**Background**

Warehouses and mail-order packers still pick small cartons out of totes by hand, and late shifts are hard to staff. Firms that build picking cells want a six-axis picking robot arm that they can order from a catalogue, complete with its stand and suction tool. The maker is a machine builder with a foundry and a machining shop. It has no machine for finishing hardened gear teeth.

**Goals**

- Payload 10 kg with the tool, its centre of mass up to 100 mm ahead of the tool flange and 50 mm aside. Reach 1,420 mm to the wrist centre.
- Pick cartons of up to 0.5 kg and 100 mm height from totes 220 mm deep, whose floors are 250 mm above the platform. Set them down on a conveyor 900 mm high. Both lie up to 1,200 mm from the swing axis.
- Swing through at least 300°, at 180°/s with a carton.
- Return to a point within ±0.1 mm.
- Moving cables can be renewed on site, plugs fitted, with every drive left in place.

**Constraints**

- 1,000 a year; works cost up to €13,000 without the control cabinet.
- At most 180 kg without the stand and 340 kg complete.
- The platform has M10 threads for countersunk screws: two rows 910 mm apart, at 0, ±245 and ±390 mm, and four on 690 x 810 mm.
- Customers' own tools fit an ISO 9409-1-31.5 flange.
- The existing cabinet gives each axis 400 V and 6 A of continuous current, with 24 V and a fieldbus. Air comes at 6 bar.
- Two shifts a day in cardboard dust.
- To ISO 10218-1: solid end stops on the three main axes, and the load held when power fails.

## Design

**What the load asks of each joint**

The worst case for the shoulder is the arm stretched out level. The load then sits 610 + 660 + 80 + 100 = 1,450 mm from the axis and gives 142 N m. With estimated masses of 7 kg for the wrist, 15 kg for the forearm and 19 kg for the link arm, the total is about 380 N m. The elbow sees about 135 N m.

At the wrist, the load's centre lies √(180² + 50²) = 187 mm from the point where the last three axes meet. That gives 18 N m on A4 and A5, and 5 N m on A6.

**Why it stands on a post**

To set down a 100 mm carton, the cup must be 1,000 mm above the platform. The wrist centre is 373 mm higher, at 1,373 mm. Bolted straight to the floor plate, the shoulder would be 465 mm up and the cup could get no further out than 1,141 mm, even with its crank turned outward. A welded post lifts the base face to 383 mm and the shoulder to 833 mm. The wrist centre then reaches √(1,270² − 540²) + 150 = 1,300 mm.

The post is 230 mm square tube with 8 mm walls, between a 20 mm foot and a top machined to 19.5 mm, all in S235. The floor plate is 15 mm thick and follows the platform's threads.

**One link arm, on one side**

A fork round the elbow would share the load between two cheeks. But the A3 motor lies on the elbow's axis and ends 188 mm from the middle plane, so the second cheek would have to stand outside it. A single link arm, 58 mm thick, lies beside the forearm instead, and the forearm can fold past it.

The link arm is A356, sand-cast flat with ribs. In iron it would weigh over two and a half times as much, all of it carried by A2. Both joint faces are milled in one set-up, so they stay parallel.

The output screws are M8, at about 30 kN each. A bare head has 69 mm² of seat, or 435 MPa, which crushes the alloy. A 4 mm ring of 450 HB steel spreads the 24 screws of A2 over 4,880 mm², or 148 MPa, below the 165 MPa or so at which the alloy yields.

The column and base are ductile iron. They are stiff, and their mass stays close to the swing axis. Sand cores form the oil chambers.

**Shoulder and elbow drives**

A 2 kW motor of 5.5 N m straight on a 59:1 cycloidal reducer gives 325 N m before losses, less than the 380 N m needed at the shoulder. A 28:57 spur pair in front makes it 120:1. At 85% efficiency that is 560 N m rated, and 4,500 rpm becomes 225°/s. No counterbalance is needed.

The spur pair belongs on the fast side. Its 0.12 mm of backlash at 57 mm radius, divided by 59, is 0.05 mm at full reach. Behind the reducer it would be 3 mm.

A1 carries no weight and could use a smaller drive. It gets the same motor, gears and reducer as A2, because the cost target favours fewer kinds of drive. A3 has a 1 kW motor straight on a 99:1 reducer, for 200 N m.

**A wrist without bevel gears**

Three motors behind the elbow would make a slim wrist, but need nested shafts and hardened bevel gears that the shop cannot finish. Here only wires run through the middle of A4, in a 12 mm bore. The four kinds of spur gear are hobbed and case-hardened in-house, and only their flanks go out to be honed.

- **A4:** a 200 W motor, a 27:43 gear pair and a hollow 50:1 strain-wave unit give 24 N m.
- **A5:** the same motor, with a 100:1 gear set, is rated at 28 N m. On the A5 axis this 94 mm motor would stick far out of a wrist 126 mm wide. It lies across the wrist, 112.5 mm behind, and drives by a toothed belt. At the 55 N m peak and 70% efficiency the belt pulls 0.79 / 0.0159 = 50 N.
- **A6:** a frameless 38 mm motor sits inside the 63 mm head and drives a 50:1 unit for 11 N m.

The wrist body and head are sand-cast A356. Both wrist covers come from one die and differ only in machining.

**Stopping when control fails**

Every motor has a spring-applied brake. At A2 it holds 9 × 120 = 1,080 N m.

At A1 a 20 mm pin in a polyurethane sleeve meets a 42CrMo4 block. The drive's 1,000 N m peak at 162 mm is 6.2 kN. Acting 23 mm below the pin's seat, it bends the pin at about 180 MPa. In a runaway the pin yields and is replaced. Polyurethane buffers stop A2 and A3, at up to about 11 MPa under peak torque.

**Cables that can be lifted out**

Motor power, fieldbus and air enter at the rear of the base, and the resolver cables start from a board there. All of them roll in a 735 mm loop round its central post and rise through the column. Those of A1 and A2 end there, and the rest follow the link arm in conduit. The seal at the base parts along its holes, and the clamps open, so the set comes out with its plugs on. The motor inlet's 38 contacts sit in a ready-wired insert, which two screws hold behind the panel. Single contacts would have to be latched in at the panel.

The loops are tight. The conduit flexes as on an estimated 50 to 54 mm, where about 120 mm is usual. That keeps the arm slim but isn't solved: the clamps must move out for wider loops, and until then the set is a wear part. At A5 the leads wind on a 30 mm drum.

**The suction tool**

A stainless tube carries the cup 293 mm ahead of the flange, or 273 mm with its spring plunger pressed in. The head therefore stays above a tote's rim. The tube's crank sets the cup 103 mm aside.

At 0.6 bar vacuum, the 46 mm inside the lip holds 100 N. A 0.5 kg carton at 1,200 mm and 180°/s pulls sideways with 6 N. At a friction of 0.5 it needs 4.9 + 12 = 17 N, and at the full 220°/s 4.9 + 17.7 = 22.6 N. A 25 mm cup holds only 23 N, and cardboard calls for twice the force needed.

The hardest case of the swing is the brake of A1 stopping it. Its 1,080 N m act on an estimated 38 kg m², counting rotor and gears, and slow the carton at 34 m/s². With the swing's own pull that makes 19 N sideways, so the grip needs 4.9 + 38 = 43 N. The carton's centre is up to 50 mm below the lip, and to keep it from tilting off takes 4.9 + 19 × 50 / 23 = 46 N. Twice that is 92 N, so the cup is 50 mm wide. It screws on to the plunger, as a push-on barb could let go under the tilt.

The brake of A3 can ask for more. Its 4 × 99 = 396 N m act on an estimated 6 kg m² and stop a level, sinking forearm at 66 rad/s². The carton's centre, 660 mm ahead of the elbow and 403 mm below it, then adds 22 N downward and 13 N sideways. That takes 4.9 + 22 + 13 × 50 / 23 = 55 N. The cup holds this, but not the 110 N that cardboard calls for. One 55 mm inside the lip would hold 143 N against 101 N, and must replace it.

**Build and exchange**

1. Weld the stand and machine its top.
2. Join the A1 reducer to column and base, and set them on the stand.
3. Add the A2 drive and the A1 motor, fill both gear chambers with oil and fit the link arm.
4. Build the forearm with A3 to A6 on the bench, fill A3 with oil and run it there. Fix it with 18 screws.
5. Add the vacuum unit, lay in the cables, close the covers, add the tool and set the zero positions.

In service the forearm comes off as one unit, at the same 18 screws, once the cables and the air hose on it are undone.

**Check against the brief**

- **Payload and reach:** 150 + 610 + 660 = 1,420 mm, met. Rated torque covers the static load on every axis; cycle times are to be tested.
- **Totes and conveyor:** met, with 1,400 mm at the tote floor and 1,300 mm at the conveyor, to the wrist centre, where 1,200 mm is needed.
- **Cartons:** 17 N needed of 100 N by calculation, at steady speed, and 46 N when the brake of A1 stops the full swing. When the brake of A3 stops a sinking forearm it is an estimated 55 N, and there the cup falls short of twice the force and must be widened. Other axes may start and brake at the same time, and the wide lip draws more air through the board, so this is to be tested on real board. A carton must offer the cup 50 mm of flat top, and more once it is wider, so the buyer must name the smallest.
- **Swing:** 340° and 220°/s, met by the axis. Whether the cup keeps its carton at 180°/s is to be tested.
- **±0.1 mm:** to be tested.
- **Cable renewal:** met for the set from base to forearm. Missed in the wrist, where the wires through A4 get their plug housings in place and A6's leads are part of its bonded motor. The A4 wires need plugs that pass the 12 mm bore one after another, and A6 needs a plug pair in the head; room for these has to be worked out, and the wrist may grow. Cable life is to be tested.
- **Mass:** 160 kg of 180 kg and 299 kg of 340 kg, met.
- **Platform and tool flange:** met. The floor plate's 14 countersunk holes lie on the platform's threads; the flange has seven M5 and a pin on a 31.5 mm circle, a 20 mm bore and a 40 mm outside.
- **Cabinet and air:** met for power and air, with at most 5 A continuous on an axis and a 6 bar ejector. Reading the resolver board over its own RS-485 line is to be tested with the cabinet. That is only known to have a fieldbus, so it needs such a port, or the board must join the fieldbus.
- **Dust:** wrist, forearm and boards are gasketed; to be tested. The slot under the column has a brush along the base cover, but stays open at the rear and needs one there too.
- **End stops:** fitted on A1 to A3. Impacts at full speed are to be tested on all three. The wrist axes have software limits only. The stops still let the tool reach the robot's own post, so the controller must still be set to bar the space that the stand takes up.
- **Power failure:** met for the arm and a bolted tool, with brakes on all six axes: A2 to A6 hold 1,080, 396, 40, 50 and 17.5 N m, over twice their static loads. The ejector's 24 V valve is a type that stays open without current, so that the ejector goes on sucking while there is air; one that closes would drop the carton. Whether the cup keeps its carton when that valve loses power is to be tested. How long the air lasts if the compressor stops too must still be checked.
- **Cost:** not costed; parts and hours at 1,000 a year must be added up against the €13,000 before release. The shared drives, the common cover die and sand casting serve it.

One more weak spot is the vacuum hose. With A4 and A6 both at their ends it wraps tightly round the wrist. It needs a rotary union at the flange, or narrower software limits on A4 and A6.

The model that follows doesn't yet have the wrist's new plugs, the wider cup or the wider conduit loops. All three hold up its release, the plugs because the brief asks for them, and so do the tests of cup and valve, because a flung carton can hurt someone.

design.py (build123d, millimetres) builds the pieces and their assembly, and ends with product, the parts list, where each made piece names the folder of its shop programs. Its other words: bodies: what moves as one, the first standing still; joins: how the copies of a body hold; joints: a tree, each at 0 in the pose drawn; couples: gears, screws, belts and cables; order: each copy with the way it comes from, and how far; show: about six seconds of the product at work; stands: false if it is held, hung or bolted down; mounted: what a wall, door or bench holds; yearly: how many are made in a year; spec: the ratings, loads, sizes and flows of such a product; drives: what moves each axis; tools: tool points with their payload; unit: two parts of one bought reducer or screw; harnesses: wires and cables with their ends, holds and runs, cut to length; tolerances: datums, sizes and fits that matter, by piece. Part 1 of 5:

FILE: design.py
"""Six-axis picking robot for 10 kg at 1,420 mm reach, on its pedestal, with a suction tool."""

import functools
import math
from bisect import bisect
from collections import namedtuple
from itertools import accumulate

from build123d import *


def ring(d, count, start=0):
    """Evenly spaced places on a pitch circle."""
    return [polar(d / 2, start + 360 * k / count) for k in range(count)]


def polar(r, angle, about=(0, 0)):
    return (about[0] + r * math.cos(math.radians(angle)), about[1] + r * math.sin(math.radians(angle)))


def four(u, v, about=(0, 0)):
    return [(about[0] + i * u, about[1] + j * v) for i, j in ((1, -1), (1, 1), (-1, 1), (-1, -1))]


def rect(u0, u1, v0, v1, r=0):
    """An outline is a list of circles (u, v, r), anticlockwise, joined by their tangents; a negative r is hollow."""
    return [(u1 - r, v0 + r, r), (u1 - r, v1 - r, r), (u0 + r, v1 - r, r), (u0 + r, v0 + r, r)]


def square(size, r=0, about=(0, 0)):
    return [(u, v, r) for u, v in four(size / 2 - r, size / 2 - r, about)]


def grown(circles, by):
    return [(u, v, r + by) for u, v, r in circles]


def waisted(a, b, r):
    """The outline of two circles, with a hollow of that radius on either side."""
    d, p, q = math.dist(a[:2], b[:2]), a[2] + r + 0.1, b[2] + r + 0.1
    along, aside = math.atan2(b[1] - a[1], b[0] - a[0]), math.acos((d * d + p * p - q * q) / (2 * d * p))
    right, left = ((*polar(p, math.degrees(along + s * aside), a), -r) for s in (-1, 1))
    return [a, right, b, left]


def keyseat(start, end):
    """The outline of a round-ended key of the wrist's shafts."""
    return [(0, start + SMALL_KEY / 2, SMALL_KEY / 2), (0, end - SMALL_KEY / 2, SMALL_KEY / 2)]


def tip_d(gears, which):
    return gears[0] * (gears[which] + 2)


def tap_drill(d, pitch):
    return round(d - pitch, 1)


def resolver_nets(axis):
    """Pins 1 to 9 of a resolver plug: the pairs of excitation, sine, cosine and winding sensor, then the screen."""
    return "EXC+", "EXC-", f"SIN{axis}+", f"SIN{axis}-", f"COS{axis}+", f"COS{axis}-", f"TEMP{axis}", "GND", "SCREEN"


# A machined feature: the tool comes from side and works from top to bottom along that axis.
# where: places or an outline in the two other axes. extra: the cored hole under a bore, the boss inside a ring, a countersink, or a fine thread's pitch.
Cut = namedtuple("Cut", "kind side top bottom where d extra", defaults=(0, 0))
CENTRE = [(0, 0)]

# ---------------------------------------------------------------- axes and pose
SHOULDER = (150, 450)  # A2, ahead of A1 and above the base face
UPPER_ARM, ELBOW_RISE, FOREARM, FLANGE_FACE = 610, 20, 660, 80
POSE = {"A1": 67.5, "A2": -109.5, "A3": 131.5, "A4": 5, "A5": 47, "A6": -22.5}
RANGE = {"A1": (-170, 170), "A2": (-185, 65), "A3": (-137, 163), "A4": (-185, 185), "A5": (-120, 120), "A6": (-350, 350)}

# ---------------------------------------------------------------- shop sizes
DRAFT = 1.5
LEAD_IN = 0.5
SEAL_LEAD, SEAL_ANGLE = 2.5, 20  # the cone that eases an O-ring or a lip seal into its bore, ISO 3601-2
TIGHT, SLIDING, PIN_PRESS = 0.01, 0.02, 0.02  # a bearing has one tight ring and one that slides; interference of a pressed pin
GAUGE_REACH, SHORT_REACH, NOTCH = 32, 20, 1.2  # from a mastering gauge's seat to the face that it probes; depth of a zero notch
GASKET, GASKET_T, GASKET_LAND = 1, 1.5, 3  # covers seat metal to metal; a recess inside the screws squeezes the foam by a third
DRILL_POINT = 140
PITCH = {3: 0.5, 4: 0.7, 5: 0.8, 6: 1, 8: 1.25, 10: 1.5, 12: 1.75, 16: 2}
CLEAR = {3: 3.4, 4: 4.5, 5: 5.5, 6: 6.6, 8: 9, 10: 11, 12: 14, 16: 18}
CAP_HEAD = {3: (5.5, 2.5), 4: (7, 3), 5: (8.5, 4), 6: (10, 5), 8: (13, 6)}  # ISO 4762: head, key
BUTTON_HEAD = {3: (5.7, 1.65, 2), 5: (9.5, 2.75, 3), 6: (10.5, 3.3, 4)}  # ISO 7380: head, height, key
HEX_HEAD = {4: (7, 2.8), 8: (13, 5.3), 12: (18, 7.5), 16: (24, 10)}  # ISO 4017: flats, height
CLINCH = {4: (5.4, 7.9), 5: (6.4, 8.7)}  # self-clinching nuts: hole, body

# ---------------------------------------------------------------- bought drives
Cycloid = namedtuple("Cycloid", "d pilot case_holes output output_holes spigot ratio")
LARGE = Cycloid(184, 156, ring(170, 28), 138, ring(116, 24), 80, 59)  # A1, A2
SMALL = Cycloid(150, 122, ring(136, 24), 110, ring(94, 18), 64, 99)  # A3
CASE_RING, CASE_PILOT, OUTPUT_FACE, SPIGOT, INPUT_SHOULDER, INPUT_D = 37, 12, 45, 5, 40, 30
CRANK = (52, 2, 24)  # the eccentrics with their bearings
Motor = namedtuple("Motor", "size length cap holes screw pilot shaft")
LARGE_MOTOR = Motor(108, 158, 48, 46, 8, 95, 19)
ELBOW_MOTOR = Motor(88, 132, 30, 35.5, 6, 80, 16)
MOTOR_FLANGE, MOTOR_PILOT, MOTOR_SHAFT, MOTOR_SOCKET = 12, 8, 40, (17, 16, 100)  # sockets: aside, proud, behind the flange
MOTOR_GROOVE, MOTOR_SEAL = 5, (24, 40, 7)  # the O-ring's place on the pilot; the lip seal keeps the gear oil out of winding and brake
WRIST_MOTOR = Motor(42, 94, 0, 16.5, 3, 30, 8)  # A4, A5
WRIST_SHAFT, WRIST_LEADS = 17, 62
SMALL_KEY, KEY_RISE, KEYWAY_RISE = 3, 1.2, 1.4  # DIN 6885 keys carry the torque of A4 and A5; a set screw over each holds its hub in place
WRIST_KEY_TOP = WRIST_MOTOR.shaft / 2 + KEY_RISE
MAIN_GEARS, A4_GEARS = (2, 28, 57), (1, 27, 43)  # module, pinion, gear
MAIN_OFFSET, A4_OFFSET = (m * (a + b) / 2 for m, a, b in (MAIN_GEARS, A4_GEARS))
BACKLASH, GEAR_FACE, PINION_LENGTH, KEY, KEYWAY = 0.06, 20, 54, 6, 12.3  # DIN 6885 key for a 19 shaft
END_WASHER_D, END_WASHER_T = 25, 3  # hardened; it bridges the bore of a pinion or gear under the full preload of its M6 screw
HONING = 0.02  # stock on each hobbed flank; a gear maker hones the hardened teeth to ISO 1328 grade 6, as the shop has no machine for it
WAVE_RATIO = {"A4": 50, "A5": 100, "A6": 50}
BELT_LENGTH, BELT_PITCH, BELT_WIDTH, PULLEY_TEETH, PULLEY_D = 325, 5, 6, 20, 30.6  # AT5
BELT_SPAN = (BELT_LENGTH - PULLEY_TEETH * BELT_PITCH) / 2
TOOTH_TIP, GROOVE_BOTTOM, TOOTH_HEIGHT, TOOTH_ANGLE = 2.5, 2.7, 1.2, 50  # AT5 tooth and groove, ISO 17396

# ---------------------------------------------------------------- stand
FLOOR_T, PLATE_T, POST_HEIGHT, POST, POST_WALL, POST_R = 15, 20, 328.5, 230, 8, 12
TOP_T = PLATE_T - 0.5
BASE_FACE = FLOOR_T + PLATE_T + POST_HEIGHT + TOP_T
FOOT_BOLTS, BASE_BOLTS, BASE_PINS = four(142, 142), four(130, 130), [(-130, -155), (130, -155)]
BASE_PIN, BASE_PIN_DEPTH, PIN_LAND = (8, 24), 10, 1.2  # one pin is round; the other is flat-sided, and its two lands only stop the base from turning
CABLE_SLOT = [(104, -328, 34), (-104, -328, 34)]
FLOOR_VENT = (0, -20, 30)  # under the pedestal, for the sensor cables
FLOOR_HOLES = [(x, y) for y in (-455, 455) for x in (-390, -245, 0, 245, 390)] + four(345, 405)
ANCHOR, ANCHOR_HEAD = 10, 22.4  # countersunk for the ISO 10642 screws that come with the platform
FLOOR_CUTS = {"pedestal threads": Cut("tap", "+Z", FLOOR_T, -4, FOOT_BOLTS, 12), "anchor holes": Cut("drill", "+Z", FLOOR_T, -1, FLOOR_HOLES, CLEAR[ANCHOR], ANCHOR_HEAD)}
TOP_CUTS = {
    "robot seat": Cut("face", "+Z", PLATE_T, TOP_T, rect(-162, 162, -172, 172)),
    "base threads": Cut("tap", "+Z", TOP_T, -4, BASE_BOLTS, 16),
    "pin holes": Cut("ream", "+Z", TOP_T, -2, BASE_PINS, BASE_PIN[0] - PIN_PRESS),
}
JUNCTION_Z, JUNCTION_PORT, POST_CABLES = 195, 13, [(-72, 80), (72, 80)]
POST_CUTS = {
    "junction box threads": Cut("tap", "-Y", -POST / 2, -POST / 2 + 10, [(0, JUNCTION_Z - 62), (0, JUNCTION_Z + 62)], 5),
    "spare threads": Cut("tap", "-Y", -POST / 2, -POST / 2 + 10, four(96, 14, (0, 268)), 5),
    "cable holes": Cut("drill", "-Y", -POST / 2, -POST / 2 + 10, POST_CABLES, 12),
    "eye hole": Cut("drill", "-X", -POST / 2, -POST / 2 + 10, [(10, 105)], 13),
}

# ---------------------------------------------------------------- base
A1_CASE = 270  # the column's seat on the A1 reducer
BASE_DECK, BASE_FLOOR, BASE_TOP, BASE_EAR, BASE_REAR, COVER_R, COVER_T = A1_CASE - OUTPUT_FACE, 20, 268, 21, -158, 141, 1.5
COVER_Z, COVER_LEG, COVER_SCREWS, COVER_FRONT = (35, 262), 24, [(-12, 70), (-12, 228)], [(0, 42)]
EAR = [(0, 0, 147.5), (166, 70, -30), (130, 122, 24), (130, 142, 24), (72, 164, -30)]
BASE_FOOT = [(i * u, j * v, r) for i, j in ((1, 1), (-1, 1), (-1, -1), (1, -1)) for u, v, r in (EAR if i == j else EAR[:1] + EAR[:0:-1])]
BOX_SCREWS, STOP_SEAT, STOP_Y, STOP_HEIGHT = [(-70, 180), (70, 180), (-60, 49), (60, 49)], 198, -150, 66
EARTH_BOLTS, LEDGE_TOP, LEDGE_SCREWS = [(-70, 226), (70, 226)], 240, [(-90, -128), (90, -128)]
LEDGE_SEAT = LEDGE_TOP - 2  # the stop pin sweeps over the heads of these screws
# the stop block's foot is dovetailed between two cheeks, which take the blow; its screw only keeps it there
STOP_FLANK, STOP_FRONT, STOP_PLAY, STOP_BLEND = 19, -141, 0.05, 10.5
STOP_NECK = polar(32, 90 + STOP_FLANK, (16, 12))
STOP_FOOT = [(16, 5, 5), (16, 12, 5), (*STOP_NECK, 5), (-STOP_NECK[0], STOP_NECK[1], 5), (-16, 12, 5), (-16, 5, 5)]
A1_DRAIN, DRAIN_SEAT, SEAL_T, SEAL_RECESS = (0, 11), 144, 6, 5
BASE_DRAINS, WINDOW = [(-50, 95), (50, 95)], (-78, 78, 58, 150)
BASE_ROOM = [(0, BASE_FLOOR), (124, BASE_FLOOR), (127, BASE_FLOOR + 4), (132, BASE_TOP + 1), (0, BASE_TOP + 1)]
TIE_RISE, TIE_WIDTH, TIE_T, TIE_HOLES = 22, 24, 3, [(15, 0), (27, 0)]
LOOP_R, TIE_AT, TIE_ANGLE = 109, 35, 72  # the cable loop round the post
BASE_CUTS = {
    "foot": Cut("face", "-Z", -3, 0, rect(-156, 156, -168, 168)),
    "pin holes": Cut("ream", "-Z", 0, 24, BASE_PINS, BASE_PIN[0] + 0.05),
    "tie bracket threads": Cut("tap", "-Z", 0, BASE_FLOOR + 2, [polar(TIE_AT + u, TIE_ANGLE, (-LOOP_R, 0)) for u, _ in TIE_HOLES], 5),
    "drain holes": Cut("drill", "-Z", 0, BASE_FLOOR + 1, BASE_DRAINS, 8),
    "deck": Cut("pocket", "+Z", BASE_DECK + 3, BASE_DECK, [(0, 0, 94)], extra=70),
    "reducer pilot": Cut("fit", "+Z", BASE_DECK, BASE_DECK - 25, CENTRE, LARGE.spigot, 72),
    "screw seat": Cut("back", "+Z", BASE_DECK - 20, BASE_DECK - 26, CENTRE, 131, LARGE.spigot),
    "output holes": Cut("drill", "+Z", BASE_DECK, BASE_DECK - 21, LARGE.output_holes, CLEAR[8]),
    "bolt seats": Cut("flat", "+Z", 24, BASE_EAR, BASE_BOLTS, 33),
    "bolt holes": Cut("drill", "-Z", 0, 23, BASE_BOLTS, CLEAR[16]),
    "stop thread": Cut("tap", "+Z", STOP_SEAT, STOP_SEAT - 13, [(0, STOP_Y)], 6),
    "ledge seats": Cut("flat", "+Z", LEDGE_TOP + 2, LEDGE_SEAT, LEDGE_SCREWS, 16),
    "ledge threads": Cut("tap", "+Z", LEDGE_SEAT, LEDGE_SEAT - 10, LEDGE_SCREWS, 6),
    "rear face": Cut("pocket", "-Y", BASE_REAR - 7, BASE_REAR, rect(-104, 104, 24, 252, 11)),
    "stop dovetail": Cut("pocket", "-Y", BASE_REAR, STOP_FRONT, [(x, STOP_SEAT + z, r) for x, z, r in STOP_FOOT]),
    "stop slot": Cut("pocket", "-Y", BASE_REAR, STOP_FRONT, rect(-11, 11, LEDGE_TOP - 6, 280, 4.5)),
    "cable window": Cut("pocket", "-Y", BASE_REAR, -143, rect(*WINDOW, 14)),
    "seal recess": Cut("pocket", "-Y", BASE_REAR, BASE_REAR + SEAL_RECESS, grown(rect(*WINDOW, 14), 4)),
    "housing threads": Cut("tap", "-Y", BASE_REAR, BASE_REAR + 12, BOX_SCREWS, 6),
    "earth seats": Cut("flat", "-Y", -150, -141, EARTH_BOLTS, 20),
    "earth threads": Cut("tap", "-Y", -141, -128, EARTH_BOLTS, 8),
    "front cover seat": Cut("pocket", "+Y", 148, COVER_R - 0.3, rect(-22, 22, 24, 64, 9)),
    "front cover thread": Cut("tap", "+Y", COVER_R, 122, COVER_FRONT, 6),
    "drain valve seat": Cut("flat", "+Y", 148, DRAIN_SEAT, [A1_DRAIN], 20),
    "drain hose way": Cut("drill", "+Y", DRAIN_SEAT, 68, [A1_DRAIN], tap_drill(12, 1.5)),
    "drain valve thread": Cut("tap", "+Y", DRAIN_SEAT, DRAIN_SEAT - 12, [A1_DRAIN], 12, 1.5),
    **{f"{name} cover seat": Cut("pocket", side, 150 * s, COVER_R * s, rect(-42, 14, 25, 280, 11)) for name, side, s in (("right", "+X", 1), ("left", "-X", -1))},
    **{f"{name} cover threads": Cut("tap", side, COVER_R * s, 124 * s, COVER_SCREWS, 6) for name, side, s in (("right", "+X", 1), ("left", "-X", -1))},
}
STOP_WAIST = polar(5 + STOP_BLEND, STOP_FLANK, STOP_NECK)
STOP_SIDE = [*grown([*STOP_FOOT[:2], (*STOP_WAIST, -STOP_BLEND)], -STOP_PLAY), (STOP_WAIST[0] - STOP_BLEND - STOP_PLAY, STOP_HEIGHT, 0)]
STOP_OUTLINE = STOP_SIDE + [(-x, z, r) for x, z, r in STOP_SIDE[::-1]]
STOP_DEPTH, STOP_REAR, STOP_NOSE, STOP_HEAD = (-44, STOP_FRONT - STOP_Y), -15, 8, 6  # the nose carries the zero notch of A1 under the gauge
STOP_CUTS = {
    "nose": Cut("pocket", "-Y", STOP_DEPTH[0], STOP_REAR, rect(-25, 25, -8, STOP_HEIGHT - STOP_NOSE, 8.5)),
    "screw hole": Cut("drill", "+Z", STOP_HEIGHT, -1, CENTRE, CLEAR[6]),
    "counterbore": Cut("flat", "+Z", STOP_HEIGHT, STOP_HEIGHT - STOP_HEAD, CENTRE, 11),
    "zero notch": Cut("notch", "+Z", STOP_HEIGHT, STOP_HEIGHT - NOTCH, [(0, STOP_DEPTH[0] - 2), (0, STOP_DEPTH[0] + 12)]),
}

# connector housing, panel and boards
BOX, BOX_FRONT, BOX_BACK, PANEL_T, PANEL_SCREWS = (-96, 96, 34, 197), -217, BASE_REAR - 6, 3, four(86, 71.5, (0, 115.5))
BOARD_Y, BOARD_T = -173, 1.6
RDC, RDC_AT, RDC_HOLES = (104, 58), (-25, 158), [(-48, -13), (48, -13), (48, 25), (-48, 11)]
EDS, EDS_AT, EDS_HOLES = (30, 22), (47, 170), [(-11.5, 0), (11.5, 0)]
MEMORY_NETS = "+3V3", "GND", "SCL", "SDA"
DATA_NETS, PROBE_NETS, SERVICE_NETS = ("+24V_IN", "GND", "BUS_A", "BUS_B"), ("PROBE_5V", "GND", "PROBE", "PROBE_ON", "SCREEN"), ("GND", "BUS_A", "BUS_B")
BOARD_SCREWS = [(at[0] + u, at[1] + v) for at, holes in ((RDC_AT, RDC_HOLES), (EDS_AT, EDS_HOLES)) for u, v in holes]
MOTOR_INLET, DATA_INLET, BUS_INLET, EARTH_STUD = (53, 140), (-30, 103), (31, 70), (-3, 50)
AIR_INLETS, SERVICE_INLETS, BLANKS = [(72, 70), (-71, 122), (-71, 79)], [(3, 116), (-71, 168)], [(-36, 164), (2, 164)]
INLET_HOLES, INLET_INSERT, HOOD_GLAND, DATA_PLUG, BUS_PLUG = four(18, 31), rect(-17, 17, -23, 23, 4), (-52, 38), 80, 56  # push-button modular connector, housing size 30
INSERT_HOLES = [(-24, 0), (24, 0)]
INLET_SCREWS, INSERT_SCREWS = ([(MOTOR_INLET[0] + u, MOTOR_INLET[1] + v) for u, v in where] for where in (INLET_HOLES, INSERT_HOLES))
PANEL_OUTLINE, PANEL_GASKET, BOX_TOP_SCREW = grown(rect(*BOX, 8), -1), (1, 0.8), (84, -178)  # the gasket free and squeezed
PANEL_SEAT = BOX_FRONT + PANEL_GASKET[1]
POWER_CABLES, SIGNAL_CABLE = {1: (0.75, 8.1), 2: (0.75, 8.1), 3: (0.5, 7.2), 4: (0.25, 6.1), 5: (0.25, 6.1), 6: (0.25, 6.1)}, 5.4  # mm2 and diameter; diameter
# the cable seal parts along its row of holes and up through the largest, so that the cables are laid in with their plugs on; its oversize presses the seam shut
SEAL_SEAM, SEAL_OVERSIZE = (50, 80), 0.2
SEAL_WAYS = {"inlet": (SEAL_SEAM[0], 134, 23), "bus inlet": (26, SEAL_SEAM[1], 6), "air inlet": (64, 74, 6), **{f"J{k}": (14 * k - 78, SEAL_SEAM[1], SIGNAL_CABLE) for k in POWER_CABLES}}  # x, z, diameter
BOX_CUTS = {
    "back": Cut("face", "+Y", BASE_REAR + 2, BASE_REAR, rect(-98, 98, 32, 199)),
    "panel seat": Cut("face", "-Y", PANEL_SEAT - 2, PANEL_SEAT, rect(-98, 98, 32, 199)),
    "board seats": Cut("flat", "-Y", BOARD_Y - 2, BOARD_Y, BOARD_SCREWS, 10),
    "screw seats": Cut("flat", "-Y", BOX_BACK - 5, BOX_BACK, BOX_SCREWS, 12),
    "screw holes": Cut("drill", "+Y", BASE_REAR, BOX_BACK - 2, BOX_SCREWS, CLEAR[6]),
    "board threads": Cut("tap", "+Y", BASE_REAR, BOARD_Y - 3, BOARD_SCREWS, 3),
    "panel threads": Cut("tap", "-Y", PANEL_SEAT, BOX_FRONT + 11, PANEL_SCREWS, 5),
    "top screw seat": Cut("flat", "+Z", BOX[3], BOX[3] - 2, [BOX_TOP_SCREW], 12),
    "top thread": Cut("tap", "+Z", BOX[3] - 2, BOX[3] - 11, [BOX_TOP_SCREW], 5),
}

# ---------------------------------------------------------------- rotating column
CASE_SEAT = -32  # where the A2 and A3 reducers sit, beside the arm's middle plane
MOTOR_DEPTH = 102  # from a large reducer's seat to its motor's flange
MOTOR_THREAD = 16  # depth of the motors' threads; the A1 pad keeps its full width down to their end
A2_MOTOR_ANGLE = 207
A1_MOTOR, A2_MOTOR = (-MAIN_OFFSET, 0), polar(MAIN_OFFSET, A2_MOTOR_ANGLE, SHOULDER)
A1_FLANGE, A2_FLANGE, DECK_UNDER, DECK_TOP, DECK_DOME = A1_CASE + MOTOR_DEPTH, CASE_SEAT + MOTOR_DEPTH, 277, 317, 780
DECK_SIDE = [(150, 59, -20), (82, 116, 20), (0, 0, 160), (-135, 42, 20)]  # cut back at the front, where the link arm's stop lug and its buffer pass
DECK = [(146, 0, 38), *DECK_SIDE, (-137, 0, 20), *((x, -y, r) for x, y, r in DECK_SIDE[::-1])]
A1_GEAR_CASE, CASE_FOOT, CASE_TOP, CASE_LEAN = waisted((0, 0, 101), (*A1_MOTOR, 74), 90), 260, 354, 9
TOWER = [(128, 282, 12), (*SHOULDER, 100), (100, 405, 115), (-3, 282, 12)]
CASE_EDGE, TOWER_BLEND, DECK_BLEND, DECK_EDGE = 20, 24, 20, 5
FORK_LUGS, FORK_FACE, FORK_HOLES = [(-93, -53), (32, 73)], 163, [(-68, 289), (46, 289)]
GROMMET_Y, GROMMET_LENGTH, PASSAGE_R, PASSAGE_MOUTH, EARTH_SEAT = 44, 24, 24.6, 28, 301  # the grommet sits on the far side, so that the conduit bends all along its passage
A2_CHAMBER = [(*SHOULDER, 77), (75, 440, 58), (50, 405, 52)]
PASSAGE, GUARD_X, GUARD_T, GUARD_SCREWS, A1_BUFFER, A1_GAUGE, TIE_SEAT = (114, 325), -142, 3, [(8, 352), (40, 352)], (162, 0), (-145, -121), 281
STOP_PIN, STOP_SLEEVE, PIN_SEAT = (20, 60), (32, 32), DECK_UNDER + 1  # diameter, length; the soft pin bends to stop a runaway, and is then renewed
A1_GAUGE_SEAT = STOP_SEAT + STOP_HEIGHT + GAUGE_REACH
LUG_FACE, A2_NOTCH = -44, (-30, 110)  # on the link arm; the notch meets the gauge with the arm upright
A2_GAUGE = (SHOULDER[0] + A2_NOTCH[0], SHOULDER[1] + A2_NOTCH[1])
DECK_HOLES = [(-124, -74), (40, 140), (100, 85)]
A2_DRAIN, A2_FILL, A1_FILL, COLUMN_EARTH = (9, 377), (160, 498), (-12, 44), (6, 138)
COLUMN_CUTS = {
    "A1 seat": Cut("face", "-Z", A1_CASE - 6, A1_CASE, square(190)),
    "A1 pilot": Cut("seal", "-Z", A1_CASE, A1_CASE + CASE_PILOT + 1, CENTRE, LARGE.pilot, 140),
    "A1 case threads": Cut("tap", "-Z", A1_CASE, A1_CASE + 15, LARGE.case_holes, 6),
    "cable slot": Cut("pocket", "-Z", DECK_UNDER - 1, DECK_TOP + 3, [(-36, 111, 20), (-66, 96, 20)]),
    "tie bracket seat": Cut("pocket", "-Z", DECK_UNDER - 1, TIE_SEAT, rect(28, 76, LOOP_R - 15, LOOP_R + 16, 5.5)),
    "tie bracket threads": Cut("tap", "-Z", TIE_SEAT, TIE_SEAT + 10, [(TIE_AT + u, LOOP_R) for u, _ in TIE_HOLES], 5),
    "buffer seat": Cut("bore", "-Z", DECK_UNDER - 1, PIN_SEAT, [A1_BUFFER], STOP_SLEEVE[0] + 4),
    "stop pin hole": Cut("fit", "-Z", PIN_SEAT, PIN_SEAT + STOP_PIN[1] - STOP_SLEEVE[1], [A1_BUFFER], STOP_PIN[0] - PIN_PRESS),
    "A1 motor seat": Cut("pocket", "+Z", A1_FLANGE + 5, A1_FLANGE, square(122, 11, A1_MOTOR)),
    "A1 motor pilot": Cut("seal", "+Z", A1_FLANGE, A1_FLANGE - MOTOR_PILOT - 1, [A1_MOTOR], LARGE_MOTOR.pilot, 78),
    "A1 motor threads": Cut("tap", "+Z", A1_FLANGE, A1_FLANGE - MOTOR_THREAD, four(LARGE_MOTOR.holes, LARGE_MOTOR.holes, A1_MOTOR), 8),
    "A1 fill seat": Cut("flat", "+Z", 358, 350, [A1_FILL], 18),
    "A1 fill thread": Cut("tap", "+Z", 350, 337, [A1_FILL], 10, 1),
    "A1 gauge seat": Cut("pocket", "+Z", A1_GAUGE_SEAT + 8, A1_GAUGE_SEAT, [(-166, -45, 8.5), (-166, -136, 8.5), (-105.5, -136, 8.5)]),
    "A1 gauge thread": Cut("tap", "+Z", A1_GAUGE_SEAT, DECK_UNDER - 1, [A1_GAUGE], 6),
    "earth seat": Cut("pocket", "+Z", EARTH_SEAT + 7, EARTH_SEAT, rect(-62, 17, 127, 149, 6.5)),
    "earth thread": Cut("tap", "+Z", EARTH_SEAT, EARTH_SEAT - 12, [COLUMN_EARTH], 5),
    "deck holes": Cut("drill", "-Z", DECK_UNDER, DECK_TOP + 2, DECK_HOLES, 6),
    "A2 seat": Cut("pocket", "-Y", CASE_SEAT - 3, CASE_SEAT, [(*SHOULDER, 96)], extra=146),
    "A2 pilot": Cut("seal", "-Y", CASE_SEAT, CASE_SEAT + CASE_PILOT + 1, [SHOULDER], LARGE.pilot, 146),
    "A2 case threads": Cut("tap", "-Y", CASE_SEAT, CASE_SEAT + 15, [(SHOULDER[0] + u, SHOULDER[1] + v) for u, v in LARGE.case_holes], 6),
    "A2 drain flat": Cut("pocket", "-Y", CASE_SEAT - 5, CASE_SEAT + 2.5, rect(-14, 26, 365, 394, 6.5)),
    "A2 drain seat": Cut("flat", "-Y", CASE_SEAT - 5, CASE_SEAT + 5, [A2_DRAIN], 26),
    "A2 drain thread": Cut("tap", "-Y", CASE_SEAT + 5, -4, [A2_DRAIN], 16, 1.5),
    "right fork threads": Cut("tap", "-Y", -FORK_FACE - 1, 17 - FORK_FACE, FORK_HOLES, 8),
    "A2 motor seat": Cut("pocket", "+Y", A2_FLANGE + 20, A2_FLANGE, rect(15, 134, 333, 471, 11)),
    "A2 motor pilot": Cut("seal", "+Y", A2_FLANGE, A2_FLANGE - MOTOR_PILOT - 1, [A2_MOTOR], LARGE_MOTOR.pilot, 78),
    "A2 motor threads": Cut("tap", "+Y", A2_FLANGE, A2_FLANGE - MOTOR_THREAD, four(LARGE_MOTOR.holes, LARGE_MOTOR.holes, A2_MOTOR), 8),
    "A2 fill seat": Cut("flat", "+Y", 53, 51, [A2_FILL], 18),
    "A2 fill thread": Cut("tap", "+Y", 51, 38, [A2_FILL], 10, 1),
    "A2 gauge seat": Cut("flat", "+Y", 8, LUG_FACE + GAUGE_REACH, [A2_GAUGE], 25),
    "A2 gauge thread": Cut("tap", "+Y", LUG_FACE + GAUGE_REACH, CASE_SEAT + 2, [A2_GAUGE], 6),
    "left fork threads": Cut("tap", "+Y", FORK_FACE + 1, FORK_FACE - 17, FORK_HOLES, 8),
    "guard seat": Cut("pocket", "-X", -165, GUARD_X, rect(-16, 92, 264, 378, 11)),
    "guard threads": Cut("tap", "-X", GUARD_X, GUARD_X + 10, GUARD_SCREWS, 5),
}

# ---------------------------------------------------------------- link arm
LINK_SEAT, LINK_INNER, LINK_PARTING, LINK_OUTER, LINK_WEB = CASE_SEAT - OUTPUT_FACE, -80, -106, -135, (-94, -113)
LINK = [(0, 0, 81), (1854, 345, -1800), (0, UPPER_ARM, 70), (-1854, 345, -1800)]
TROUGH = [(36, 96, 14), (1854, 345, -1815), (32, 482, 12), (-32, 482, 12), (-1854, 345, -1815), (-36, 96, 14)]
LINK_POCKETS = [rect(-28, 28, 84, 158, 12), rect(-42, 42, 168, 262, 12), rect(-40, 40, 272, 372, 12), rect(-40, 40, 382, 490, 12)]
SCREW_FLOOR, ELBOW_LUG, ELBOW_LUG_FACE = -109, 90, -51
WASHER_T, A2_WASHER, A3_WASHER = 4, (134, 99), (116, 78)  # hard rings spread the 30 kN of each output screw over the light alloy
LINK_GATE = -LINK[0][2] - 0.2
A2_BUFFER, A3_BUFFER, BUFFER_STUD = (32, 24), (25, 20), 12  # diameter, height
BUFFER_SEATS = {"rear": (-47, -61, 118), "front": (52, -61, 142), "front elbow": (14, -65, UPPER_ARM - ELBOW_LUG), "rear elbow": (-14, -65, UPPER_ARM - ELBOW_LUG)}
CLAMPS_Z, CLAMP_SEAT, CLAMP_PLATE_T, CLAMP_SCREW, CLAMP_WIDTH, CONDUIT_D, SADDLE, CLAMP_CAP = (142, 448), -135, 2, 37, 26, 34.5, 34, 11
# The first and the last clamp squeeze a split rubber ball, which grips the conduit and aims it along its loop. The middle one is shut without a ball: the conduit turns freely in it.
BALL_D, BALL_SQUEEZE, BALL_LENGTH, BALL_BAND, CLAMP_NIP, CLAMP_WALL, CLAMP_FLARE = 52, 0.3, 34, 12, 0.25, 3.2, 1.5
SHOULDER_AIM, ELBOW_AIM = (26, 12), (28, 6)  # outward and rearward; upward and forward
CONDUIT_Y = CLAMP_SEAT - CLAMP_PLATE_T - SADDLE
CLAMP_HOLES, LINK_BOSSES, LINK_PADS = [(s * CLAMP_SCREW, z) for z in CLAMPS_Z for s in (-1, 1)], [(-39, 267), (39, 267)], [(-45, 521), (45, 521), (-59, 58), (59, 58)]
LINK_DRAINS = {"drain holes": Cut("drill", "+Y", LINK_WEB[0], LINK_WEB[1] - 1, [(0, z) for z in (122, 185, 245, 290, 355, 400, 448)], 6)}
LINK_CUTS = {
    "A2 seat": Cut("pocket", "+Y", LINK_SEAT + 3, LINK_SEAT, [(0, 0, 80)]),
    "A3 seat": Cut("pocket", "+Y", LINK_SEAT + 3, LINK_SEAT, [(0, UPPER_ARM, 68)]),
    "A2 pilot": Cut("fit", "+Y", LINK_SEAT, LINK_SEAT - SPIGOT - 1, CENTRE, LARGE.spigot),
    "A3 pilot": Cut("fit", "+Y", LINK_SEAT, LINK_SEAT - SPIGOT - 1, [(0, UPPER_ARM)], SMALL.spigot),
    "A2 holes": Cut("drill", "+Y", LINK_SEAT, SCREW_FLOOR - 4, LARGE.output_holes, CLEAR[8]),
    "A3 holes": Cut("drill", "+Y", LINK_SEAT, SCREW_FLOOR - 4, [(u, UPPER_ARM + v) for u, v in SMALL.output_holes], CLEAR[8]),
    "A2 recess": Cut("bore", "-Y", LINK_OUTER - 1, SCREW_FLOOR, CENTRE, 136, 88),
    "A3 recess": Cut("bore", "-Y", LINK_OUTER - 1, SCREW_FLOOR, [(0, UPPER_ARM)], 118, 68),
    "clamp seats": Cut("bore", "-Y", CLAMP_SEAT - 3, CLAMP_SEAT, CLAMP_HOLES, 22),
    "clamp threads": Cut("tap", "-Y", CLAMP_SEAT, CLAMP_SEAT + 10, CLAMP_HOLES, 5),
    "load threads": Cut("tap", "-Y", LINK_OUTER - 3, LINK_OUTER + 13, LINK_BOSSES, 8),
    "gate stub": Cut("pocket", "+Y", LINK_PARTING + 12, LINK_PARTING - 12, rect(-26, 26, LINK_GATE - 24, LINK_GATE, 10.5)),
    "A2 zero face": Cut("pocket", "+Y", LUG_FACE + 2, LUG_FACE, rect(-62, 62, 94, 166, 10.5)),
    "A3 zero face": Cut("pocket", "+Y", ELBOW_LUG_FACE + 2, ELBOW_LUG_FACE, square(42, 6.5, (0, UPPER_ARM - ELBOW_LUG))),
    "A2 zero notch": Cut("notch", "+Y", LUG_FACE, LUG_FACE - NOTCH, [(k * A2_NOTCH[0], k * A2_NOTCH[1]) for k in (0.95, 1.05)]),
    "A3 zero notch": Cut("notch", "+Y", ELBOW_LUG_FACE, ELBOW_LUG_FACE - NOTCH, [(0, UPPER_ARM - ELBOW_LUG + s * 6) for s in (-1, 1)]),
    **{f"{name} buffer seat": Cut("pocket", "+Y", LUG_FACE, LINK_INNER + 2, rect(*sorted((x, x + math.copysign(13.5, x))), z - 24, z + 24, 6.5)) for name, (x, _, z) in BUFFER_SEATS.items()},
    **{f"{name} buffer thread": Cut("tap", "+X" if x > 0 else "-X", x, x - math.copysign(BUFFER_STUD + 1, x), [(y, z)], 8) for name, (x, y, z) in BUFFER_SEATS.items()},
}

# ---------------------------------------------------------------- arm housing
# rows: x, underside, top, half width, fullness
ARM_MOUTH, DRUM_R, A3_FLANGE = 364, 75, 24
ARM_ROWS = [(10, -70, 70, 21, 5), (70, -68, 64, 29, 4.5), (130, -64, 62.5, 45, 4), (200, -59, 63.5, 50, 3.6), (275, -54, 67, 51, 3), (330, -38, 71, 52, 2.2), (352, -33.5, 71.8, 52, 2.05), (ARM_MOUTH + 5, -32, 72, 52, 2)]
ARM_ROOM = [(92, -58, 52, 25, 4), (130, -56, 52, 37, 4), (200, -52, 56, 43, 3.6), (275, -47, 60, 44, 3), (303, -41, 61, 43.5, 2.7)]
A4_SEAT, A4_CASE, A4_PILOT, A4_RING, A4_HUB_BORE = 336, 90, 70, 16, 22
A4_AXIS, A4_MOTOR = (0, ELBOW_RISE), (0, ELBOW_RISE - A4_OFFSET)
A4_CASE_HOLES, A4_OUTPUT_HOLES, A4_SPIGOT = ring(81, 12, 15), ring(52, 8, 22.5), 40
A4_FLANGE, BULKHEAD, GEAR_CASE_PILOT, GEAR_CASE_HOLES = 280, (305, 312), 52, [(u, ELBOW_RISE + v) for u, v in ring(60, 4, 45)]
SIDE_SEAT, SIDE_T, SIDE_PLATE, SIDE_WINDOW = -54, 3, rect(112, 292, -38, 60, 14), rect(144, 277, -32, 54, 8)
BRACKET_SCREWS, SIDE_SCREWS = [(131, 28), (131, 40)], [(131, -22), (286, 42), (286, -20)]
ARM_CLAMP, ARM_CLAMP_TURN, BRACKET_X, BRACKET_T, ENTRY_AT, ARM_EARTH = (208, -132, 42), 56, 162, 5, (196, 26), (173, 47)
BRACKET_Z, BRACKET_RELIEF = (20, 55), 5  # bracket and clamp stay clear of the link arm over the whole stroke of the A3 buffers
ARM_CLAMP_SCREWS = [polar(s * CLAMP_SCREW, ARM_CLAMP_TURN, ARM_CLAMP) for s in (-1, 1)]
ENTRY_HOLES, CLIP_SCREWS, CLIP_SEAT, CLIP_BORES, CLIP_REACH = ring(54, 2, 90), [(180, -20), (80, -30)], 38, (14, 11), 15
ENTRY_WAYS = {f"A{axis} {name}": (u, 12 * (axis - 5), d) for axis in (4, 5, 6) for name, u, d in (("power", 5.5, POWER_CABLES[axis][1]), ("resolver", -5.5, SIGNAL_CABLE))}
SIDE_NUTS = [ARM_EARTH, CLIP_SCREWS[0]]
SIDE_CUTS = {"entry threads": Cut("tap", "+Z", SIDE_T, -1, [(ENTRY_AT[0] + u, ENTRY_AT[1] + v) for u, v in ENTRY_HOLES], 3)}
BRACKET_CUTS = {"clamp threads": Cut("tap", "-Z", ARM_CLAMP[2] + SADDLE, ARM_CLAMP[2] + SADDLE + BRACKET_T + 2, ARM_CLAMP_SCREWS, 5)}
TOP_SEAT, TOP_SCREWS, GUIDE_SEAT, GUIDE_X, GUIDE_HOLES = 78, [(5, -3), (48, -3)], 68, 197, [(14.5, -11.5), (14.5, 11.5)]
A4_GAUGE, A4_GAUGE_SEAT = (354.3, ELBOW_RISE), A4_PILOT / 2 + SHORT_REACH  # its pin passes between two case screws to a notch in the output's rim
A3_PLUGS, STOP_WEDGE = [(-53, 0), (0, 53)], [(*polar(83.5, 13), 7), (*polar(104, 6), 7), (*polar(104, 20), 7)]
A3_GAUGE = polar(ELBOW_LUG, -70)  # meets the notch at A3 = 110
ARM_CUTS = {
    "A3 seat": Cut("pocket", "-Y", CASE_SEAT - 4, CASE_SEAT, [(0, 0, DRUM_R + 1.5)], extra=110),
    "A3 pilot": Cut("seal", "-Y", CASE_SEAT, CASE_SEAT + CASE_PILOT + 1, CENTRE, SMALL.pilot, 110),
    "oil room": Cut("ring", "-Y", -8, 3, CENTRE, 114, 58),  # round the boss of the input seal, for 0.26 l of oil and the air over it
    "seal seat": Cut("seal", "-Y", -5, 7, CENTRE, 47, 0),
    "hub bore": Cut("bore", "-Y", 7, 19, CENTRE, 38),
    "A3 case threads": Cut("tap", "-Y", CASE_SEAT, CASE_SEAT + 15, SMALL.case_holes, 6),
    "side seat": Cut("pocket", "-Y", SIDE_SEAT - 3, SIDE_SEAT, rect(111, 300, -46, 68, 11)),
    "side threads": Cut("tap", "-Y", SIDE_SEAT, SIDE_SEAT + 12, BRACKET_SCREWS + SIDE_SCREWS, 5),
    "gasket recess": Cut("pocket", "-Y", SIDE_SEAT, SIDE_SEAT + GASKET, grown(SIDE_WINDOW, GASKET_LAND + 0.5)),
    "A3 motor seat": Cut("pocket", "+Y", A3_FLANGE + 4, A3_FLANGE, [(0, 0, 64)]),
    "A3 motor pilot": Cut("seal", "+Y", A3_FLANGE, A3_FLANGE - MOTOR_PILOT - 1, CENTRE, ELBOW_MOTOR.pilot),
    "A3 motor threads": Cut("tap", "+Y", A3_FLANGE, A3_FLANGE - 15, four(ELBOW_MOTOR.holes, ELBOW_MOTOR.holes), 6),
    "oil ways": Cut("drill", "+Y", A3_FLANGE, -9, A3_PLUGS, 6),
    "oil plug threads": Cut("tap", "+Y", A3_FLANGE, A3_FLANGE - 10, A3_PLUGS, 10, 1),
    "A3 gauge seat": Cut("flat", "+Y", 8, ELBOW_LUG_FACE + GAUGE_REACH, [A3_GAUGE], 25),
    "A3 gauge thread": Cut("tap", "+Y", ELBOW_LUG_FACE + GAUGE_REACH, CASE_SEAT - 1, [A3_GAUGE], 6),
    "clip seat": Cut("flat", "+Y", CLIP_SEAT + 3, CLIP_SEAT, CLIP_SCREWS[1:], 18),
    "clip thread": Cut("tap", "+Y", CLIP_SEAT, CLIP_SEAT - 10, CLIP_SCREWS[1:], 5),
    "A4 gauge seat": Cut("flat", "+Y", A4_GAUGE_SEAT + 3, A4_GAUGE_SEAT, [A4_GAUGE], 18),
    "A4 gauge thread": Cut("tap", "+Y", A4_GAUGE_SEAT, A4_CASE / 2 - 1, [A4_GAUGE], 6),
    "mouth": Cut("face", "+X", ARM_MOUTH + 3, ARM_MOUTH, square(116, 0, A4_AXIS)),
    "A4 seat": Cut("fit", "+X", ARM_MOUTH, A4_SEAT, [A4_AXIS], A4_CASE + 2, 62),
    "A4 pilot": Cut("fit", "+X", A4_SEAT, BULKHEAD[1], [A4_AXIS], A4_PILOT, 44),
    "gear case pilot": Cut("fit", "+X", BULKHEAD[1], BULKHEAD[0] - 3, [A4_AXIS], GEAR_CASE_PILOT, 44),
    "gear case seat": Cut("back", "+X", BULKHEAD[0], BULKHEAD[0] - 4, [A4_AXIS], 76, GEAR_CASE_PILOT),
    "gear case holes": Cut("drill", "+X", BULKHEAD[1], BULKHEAD[0] - 1, GEAR_CASE_HOLES, CLEAR[3]),
    "A4 case threads": Cut("tap", "+X", A4_SEAT, A4_SEAT - 10.5, [(u, ELBOW_RISE + v) for u, v in A4_CASE_HOLES], 4),
    "valve plate seats": Cut("face", "+Z", TOP_SEAT + 4, TOP_SEAT, rect(-14, 66, -18, 14)),
    "valve plate threads": Cut("tap", "+Z", TOP_SEAT, TOP_SEAT - 10.5, TOP_SCREWS, 5),
    "hose guide seat": Cut("pocket", "+Z", GUIDE_SEAT + 4, GUIDE_SEAT, rect(GUIDE_X - 30, GUIDE_X + 30, -26, 26, 11)),
    "hose guide threads": Cut("tap", "+Z", GUIDE_SEAT, GUIDE_SEAT - 8.5, [(GUIDE_X + u, v) for u, v in GUIDE_HOLES], 4),
    "A4 zero notch": Cut("notch", "+Z", ARM_ROWS[-1][2] + 0.5, ARM_ROWS[-1][2] - NOTCH, [(ARM_MOUTH + 2, 0), (ARM_MOUTH - 10, 0)]),
}
# the gear case holds the grease of the A4 gears between the motor, a sealed bearing and the reducer
GEAR_CASE_PAD, GEAR_CASE_END, PINION_ROOM, GEAR_ROOM = square(56, 8, A4_AXIS), BULKHEAD[1] - 1, A4_FLANGE + 19.5, A4_FLANGE + 9
GEAR_CASE_OUTLINE = [(13, -28, 8), *GEAR_CASE_PAD, (-13, -28, 8)]
HOLDER_T, HOLDER_WIDTH, HOLDER_REACH, HOLDER_HOLE, ARM_HOLDER = 1.5, 12, 34, 10, (10, ELBOW_RISE)
GEAR_CASE_CUTS = {
    "gear room": Cut("bore", "+X", GEAR_CASE_END, GEAR_ROOM, [A4_AXIS], tip_d(A4_GEARS, 2) + 2),
    "bearing seat": Cut("fit", "+X", GEAR_ROOM, A4_FLANGE - 0.5, [A4_AXIS], 32 + SLIDING),
    "case threads": Cut("tap", "+X", BULKHEAD[0], BULKHEAD[0] - 8, GEAR_CASE_HOLES, 3),
    "motor pilot": Cut("fit", "-X", A4_FLANGE, PINION_ROOM, [A4_MOTOR], WRIST_MOTOR.pilot),
    "motor threads": Cut("tap", "-X", A4_FLANGE, A4_FLANGE + 6, four(WRIST_MOTOR.holes, WRIST_MOTOR.holes, A4_MOTOR) + [(ARM_HOLDER[0] + HOLDER_HOLE, ARM_HOLDER[1])], 3),
}
EJECTOR_BODY, EJECTOR_HEIGHT, EJECTOR_AXIS, AIR_PORT, VALVE_LEAD = (-12, 12, -12, 28), 24, 13, (-19, 29, 8), (-9, 28, 5)
FILTER_LENGTH, PORT_THREAD = 79, 8
MODULE_SIZE, MODULE_NOSE, BUS_PORT, VALVE_PORT, PLUG_LEG, PLUG_TILT = (112, 30, 26), (36, 9), 19, (0, 17, 9), (33, 38), 25
VALVE_T, EJECTOR_AT, EJECTOR_HOLES, MODULE_AT, MODULE_HOLES = 4, (26, -25), [(-6, 11), (6, 21)], (78, 22), [(-35, 0), (46, 0)]
VALVE_CUTS = {"unit threads": Cut("tap", "+Z", VALVE_T, -1.5, [(x + u, y + v) for (x, y), places in ((EJECTOR_AT, EJECTOR_HOLES), (MODULE_AT, MODULE_HOLES)) for u, v in places], 4)}
GUIDE_FRONT, GUIDE_WIDTH, GUIDE_RIB, GUIDE_TOE, GUIDE_HOSE = 20, 34, 14, 5, 14
GUIDE_OUTLINE = [(GUIDE_FRONT, 0, 0), (GUIDE_FRONT - 1, 20, 1), (-10, 19, 5), (-GUIDE_FRONT - 1, 0, 0)]
GUIDE_SLOPE = [(x, GUIDE_TOE + 4.5 + z, 4.5) for x, z in ((10, 0), (30, 0), (30, 24), (-21, 24))]
GUIDE_CUTS = {
    **{f"{name} cheek": Cut("pocket", side, s * GUIDE_WIDTH / 2, s * GUIDE_RIB / 2, GUIDE_SLOPE) for name, side, s in (("left", "+Y", 1), ("right", "-Y", -1))},
    "screw holes": Cut("drill", "-Z", 0, GUIDE_TOE + 1, GUIDE_HOLES, CLEAR[4]),
    "gland thread": Cut("tap", "+X", GUIDE_FRONT, GUIDE_FRONT - PORT_THREAD - 1, [(0, GUIDE_HOSE)], 10, 1),
    "hose hole": Cut("drill", "+X", GUIDE_FRONT, -GUIDE_FRONT - 1, [(0, GUIDE_HOSE)], 8),
}

# ---------------------------------------------------------------- wrist, about the point where A4, A5 and A6 meet
WRIST_REAR = ARM_MOUTH + 1 - FOREARM
WRIST_ROWS = [(WRIST_REAR - 5, -52, 52, 52, 2), (-265, -52, 52, 54, 2.2), (-220, -50, 50, 60, 3), (-170, -47, 47, 63, 4), (-80, -45, 45, 63, 4.5), (0, -43, 43, 63, 4.5)]
WRIST_ROOM = [(WRIST_REAR + 14, -42, 42, 42, 2), (-262, -44, 41, 47, 2.2), (-220, -43, 39, 50, 2.8), (-180, -40, 40, 35, 4), (-150, -40, 40, 34, 4.5), (-73, -38, 38, 34, 4.5)]
FORK, FORK_ROOT, CHEEK, COVER_REAR, COVER_SEAT, COVER_BORE = 33, -66, 47, -172, 53, 8
SLIDE_SEAT, CARRIER_SEAT, CARRIER_D, CAP_SEAT, CAP_PILOT, CAP_HOLES, A5_ZERO = 40, 38, 56, -39, 39, ring(45, 4, 45), (33, 0)

# A5 has a short-cup strain wave set of size 20. The head turns on an angular-contact bearing beside each cheek; one inner ring slides on the support cap, which preloads both through a shim, and the other rings are tight.
# The input shaft is located by its bearing in the lid; its other bearing floats in the head.
A5_CASE, A5_SPLINE, A5_CUP, A5_BOSS, A5_CAM, A5_CASE_HOLES, A5_OUTPUT_HOLES = 70, (CARRIER_SEAT + 1, CARRIER_SEAT + 7), 50.8, (32, 16, 3), (39.4, 44.6), ring(62, 12, 15), ring(24, 9)
A5_BEARING, PILOT_BEARING, PULLEY_BEARING = (35, 47, 7), (5, 11, 5), (8, 16, 5)
A5_BEARINGS, A5_INPUT_BEARINGS, SHIM, FLOAT, A5_HUB = (-31, 22.5), (27, 42.8), 0.5, 0.8, 25
WARM_FIT, CENTRING = 0.03, 0.01  # a P6 seat keeps a ring tight in the warm head; clearance of the pilots that centre the gear set
HUB_PRESS = 0.035  # an r6 seat in the H7 bore of the wave generator carries the torque of motor and brake
LID_GROOVE = (16.8, A5_INPUT_BEARINGS[1] + PULLEY_BEARING[2], 48.4)  # for a snap ring
BELT_SCREWS = [(x, s * 35) for x in (-29, -72, -114, -156) for s in (-1, 1)] + [(-165, 0)]
FRONT_SEAT = COVER_SEAT - 2  # the first two of these screws sit deeper, as the cover's flank falls away toward the front
WIRE_SCREWS = [(x, s * z) for x, z in ((2, 32), (-77, 33), (-156, 34)) for s in (-1, 1)]
BELT_POCKET, WIRE_POCKET = rect(-158, -15, -29, 29, 8), [(0, 0, 26), (-156, 18, 8), (-156, -18, 8)]
SLIDE_LOCKS, SLIDE_T, TENSION_PIN, TENSION_Y, BELT_Y = [(-80, 0), (-147, 0)], 3, (-50, 0), 52, 54
SLIDE_TAB = 48
SLIDE_CUTS = {
    "motor threads": Cut("tap", "+Z", SLIDE_T, -1.5, four(WRIST_MOTOR.holes, WRIST_MOTOR.holes), 3),
    "tension thread": Cut("tap", "+X", SLIDE_TAB + SLIDE_T / 2, SLIDE_TAB - SLIDE_T, [(0, TENSION_Y - SLIDE_SEAT)], 4),
}
WRIST_HOLDER, WRIST_TIE, WRIST_EARTH, A4_PIN = (-143, 14), (-40, 20), (-68, -18), (0, 26)
WRIST_SEAT, A4_WASHER_D, A4_WASHER_T = WRIST_REAR + 12, 8, 1  # hard washers spread the preload of the A4 output screws over the light alloy
WRIST_CUTS = {
    "rear face": Cut("face", "-X", WRIST_REAR - 3, WRIST_REAR, square(110)),
    "A4 pilot": Cut("fit", "-X", WRIST_REAR, WRIST_REAR + 15, CENTRE, A4_SPIGOT, 32),
    "screw seat": Cut("back", "-X", WRIST_SEAT, WRIST_REAR + 16, CENTRE, 61, A4_SPIGOT),
    "A4 holes": Cut("drill", "-X", WRIST_REAR, WRIST_REAR + 13, A4_OUTPUT_HOLES, CLEAR[4]),
    "A4 pin hole": Cut("ream", "-X", WRIST_REAR, WRIST_REAR + 6, [A4_PIN], 4 - PIN_PRESS),
    "belt side": Cut("pocket", "+Y", 64, CHEEK, rect(COVER_REAR - 0.5, 54, -56, 56, 11)),
    "belt pocket": Cut("pocket", "+Y", CHEEK, SLIDE_SEAT, BELT_POCKET),
    "A5 seat": Cut("fit", "+Y", CHEEK, CARRIER_SEAT, CENTRE, A5_CASE),
    "carrier pilot": Cut("fit", "+Y", CARRIER_SEAT, FORK - 3, CENTRE, CARRIER_D),
    "cap pilot": Cut("fit", "+Y", -FORK + 1, CAP_SEAT - 1, CENTRE, CAP_PILOT),
    "A5 case threads": Cut("tap", "+Y", CARRIER_SEAT, FORK - 2, A5_CASE_HOLES, 3),
    "slide threads": Cut("tap", "+Y", SLIDE_SEAT, FORK - 2, SLIDE_LOCKS, 3),
    "tension pin hole": Cut("ream", "+Y", SLIDE_SEAT, FORK - 2, [TENSION_PIN], 6 - PIN_PRESS),
    "belt cover threads": Cut("tap", "+Y", CHEEK, CHEEK - 9.5, BELT_SCREWS[2:], 4),
    "belt cover front threads": Cut("tap", "+Y", CHEEK, FORK - 2, BELT_SCREWS[:2], 4),
    "wiring side": Cut("pocket", "-Y", -64, -CHEEK, rect(COVER_REAR - 0.5, 54, -56, 56, 11)),
    "wiring pocket": Cut("pocket", "-Y", -CHEEK, CAP_SEAT, WIRE_POCKET),
    "cap threads": Cut("tap", "-Y", CAP_SEAT, -FORK + 2, CAP_HOLES + [WRIST_TIE, WRIST_EARTH, (WRIST_HOLDER[0] - HOLDER_HOLE, WRIST_HOLDER[1])], 3),
    "wiring cover threads": Cut("tap", "-Y", -CHEEK, -CHEEK + 9.5, WIRE_SCREWS, 4),
    "A5 zero hole": Cut("ream", "-Y", -CHEEK, -FORK + 2, [A5_ZERO], 4),  # a gauge pin passes through the cover's plug hole into the head at A5 = 0
    "end cover seat": Cut("bore", "+X", FORK_ROOT + 2, FORK_ROOT - 7.5, CENTRE, 62, 52),
    "holder flats": Cut("bore", "+Z", 53, 44, [(-217, -28), (-217, 28)], 38),
    "top groove": Cut("pocket", "+Z", 50, 44, [(-162, -27, 3.5), (-202, -27, 3.5)]),
    "label flat": Cut("pocket", "+Z", 53, 50, rect(-268, -240, -14, 14, 3.5)),
    "A4 zero notch": Cut("notch", "+Z", WRIST_ROWS[0][2] + 0.5, WRIST_ROWS[0][2] - NOTCH, [(WRIST_REAR - 2, 0), (WRIST_REAR + 10, 0)]),
}
COVER_HOLLOW, COVER_STOCK, SCREW_RECESS, LOCK_WASHER = [(0, 0, 24), (-148, 16, 8), (-148, -16, 8)], 1.5, 69, 0.5
BELT_RECESS, WIRE_RECESS = [grown(BELT_POCKET, GASKET_LAND), [(0, 0, 37.7)]], [grown(WIRE_POCKET, GASKET_LAND)]
BELT_COVER_CUTS, WIRE_COVER_CUTS = ({
    "joint face": Cut("face", "-Y", CHEEK - 2, CHEEK, rect(COVER_REAR - 2, 44, -45, 45)),
    **{f"gasket recess {k}": Cut("pocket", "-Y", CHEEK, CHEEK + GASKET, shape) for k, shape in enumerate(recess, 1)},
    "screw holes": Cut("drill", "-Y", CHEEK, COVER_SEAT + 1, holes, CLEAR[4]),
    "counterbores": Cut("flat", "+Y", 64, COVER_SEAT, holes, COVER_BORE),
} for holes, recess in ((BELT_SCREWS, BELT_RECESS), (WIRE_SCREWS, WIRE_RECESS)))
BELT_COVER_CUTS["screw recess"] = Cut("bore", "-Y", CHEEK + GASKET, CHEEK + 3.5, CENTRE, SCREW_RECESS, 40)
BELT_COVER_CUTS["front seats"] = Cut("flat", "+Y", COVER_SEAT, FRONT_SEAT, BELT_SCREWS[:2], COVER_BORE)
WIRE_COVER_CUTS["plug seat"] = Cut("flat", "+Y", 64, COVER_SEAT, [A5_ZERO], 6)
WIRE_COVER_CUTS["plug thread"] = Cut("tap", "+Y", COVER_SEAT, CHEEK - 2, [A5_ZERO], 5)

# swing head, along A6
HEAD_R, HEAD_D, HEAD_SIDE, HEAD_TAIL, A6_SEAT, A6_FACE, A6_CASE, A6_PILOT, STATOR_D = 39, 63, 31, -30, 43, 68, 62, 48, 38
A6_CASE_HOLES, END_CAP_HOLES, BRAKE_HOLES, FLANGE_SCREWS = ring(55, 8, 22.5), ring(45, 4, 45), ring(28, 2), ring(13.5, 5)
STATOR, RESOLVER, BRAKE, A6_BEARINGS, A6_CAM, A6_GRIP = (6, 34), (-6, 6), (-22, -7), (36, -28), (45, 50), 18
# the retainer clamps the front bearing of the rotor on its shoulder; the rear one slides, and a wave spring preloads both with 40 N
A6_BEARING, RETAINER, RETAINER_T, RETAINER_HOLES, RETAINER_NIP = (8, 16, 5), (32, 14), 1.5, ring(24, 3, 90), 0.15
RETAINER_SEAT, ROTOR_TIP = A6_BEARINGS[0] + A6_BEARING[2], A6_CAM[1] - 0.5
WAVE_SPRING, WAVE_T, WAVES, WAVE_FREE, WAVE_GAP = (15.8, 12), 0.25, 3, 1.9, 1.5
BRAKE_DISC, BRAKE_HUB, HUB_FLATS = (-11.5, -9.5), (-14, -6), 13  # the disc slides on the hexagon of its hub
BOSS_TOP, LEAD_FLOOR = HEAD_SIDE + 1.2, 8 - HEAD_SIDE
# the leads of stator, resolver and brake ride in a groove from the tail to their window; a pin in a slot clocks each stator to it
LEAD_EXIT, LEAD_SLOT, LEAD_WIDTH, STATOR_PIN, STATOR_PINS, STATOR_SLOT = -17.6, -7, 8, (2, 6), [(9, 0), (-4, 0)], 1.5
# the leads wind on and off a smooth drum that turns with the head; they are tied to it, and go in through the gap in its wall
DRUM_D, DRUM_WALL, DRUM_HEIGHT, DRUM_LANE, DRUM_TIE, DRUM_SCREWS = 30, 2, 34, 8, -32, [(-8, 6), (8, 6)]
HEAD_EARTH, BOND_WASHER = (0, 9.5), 0.4
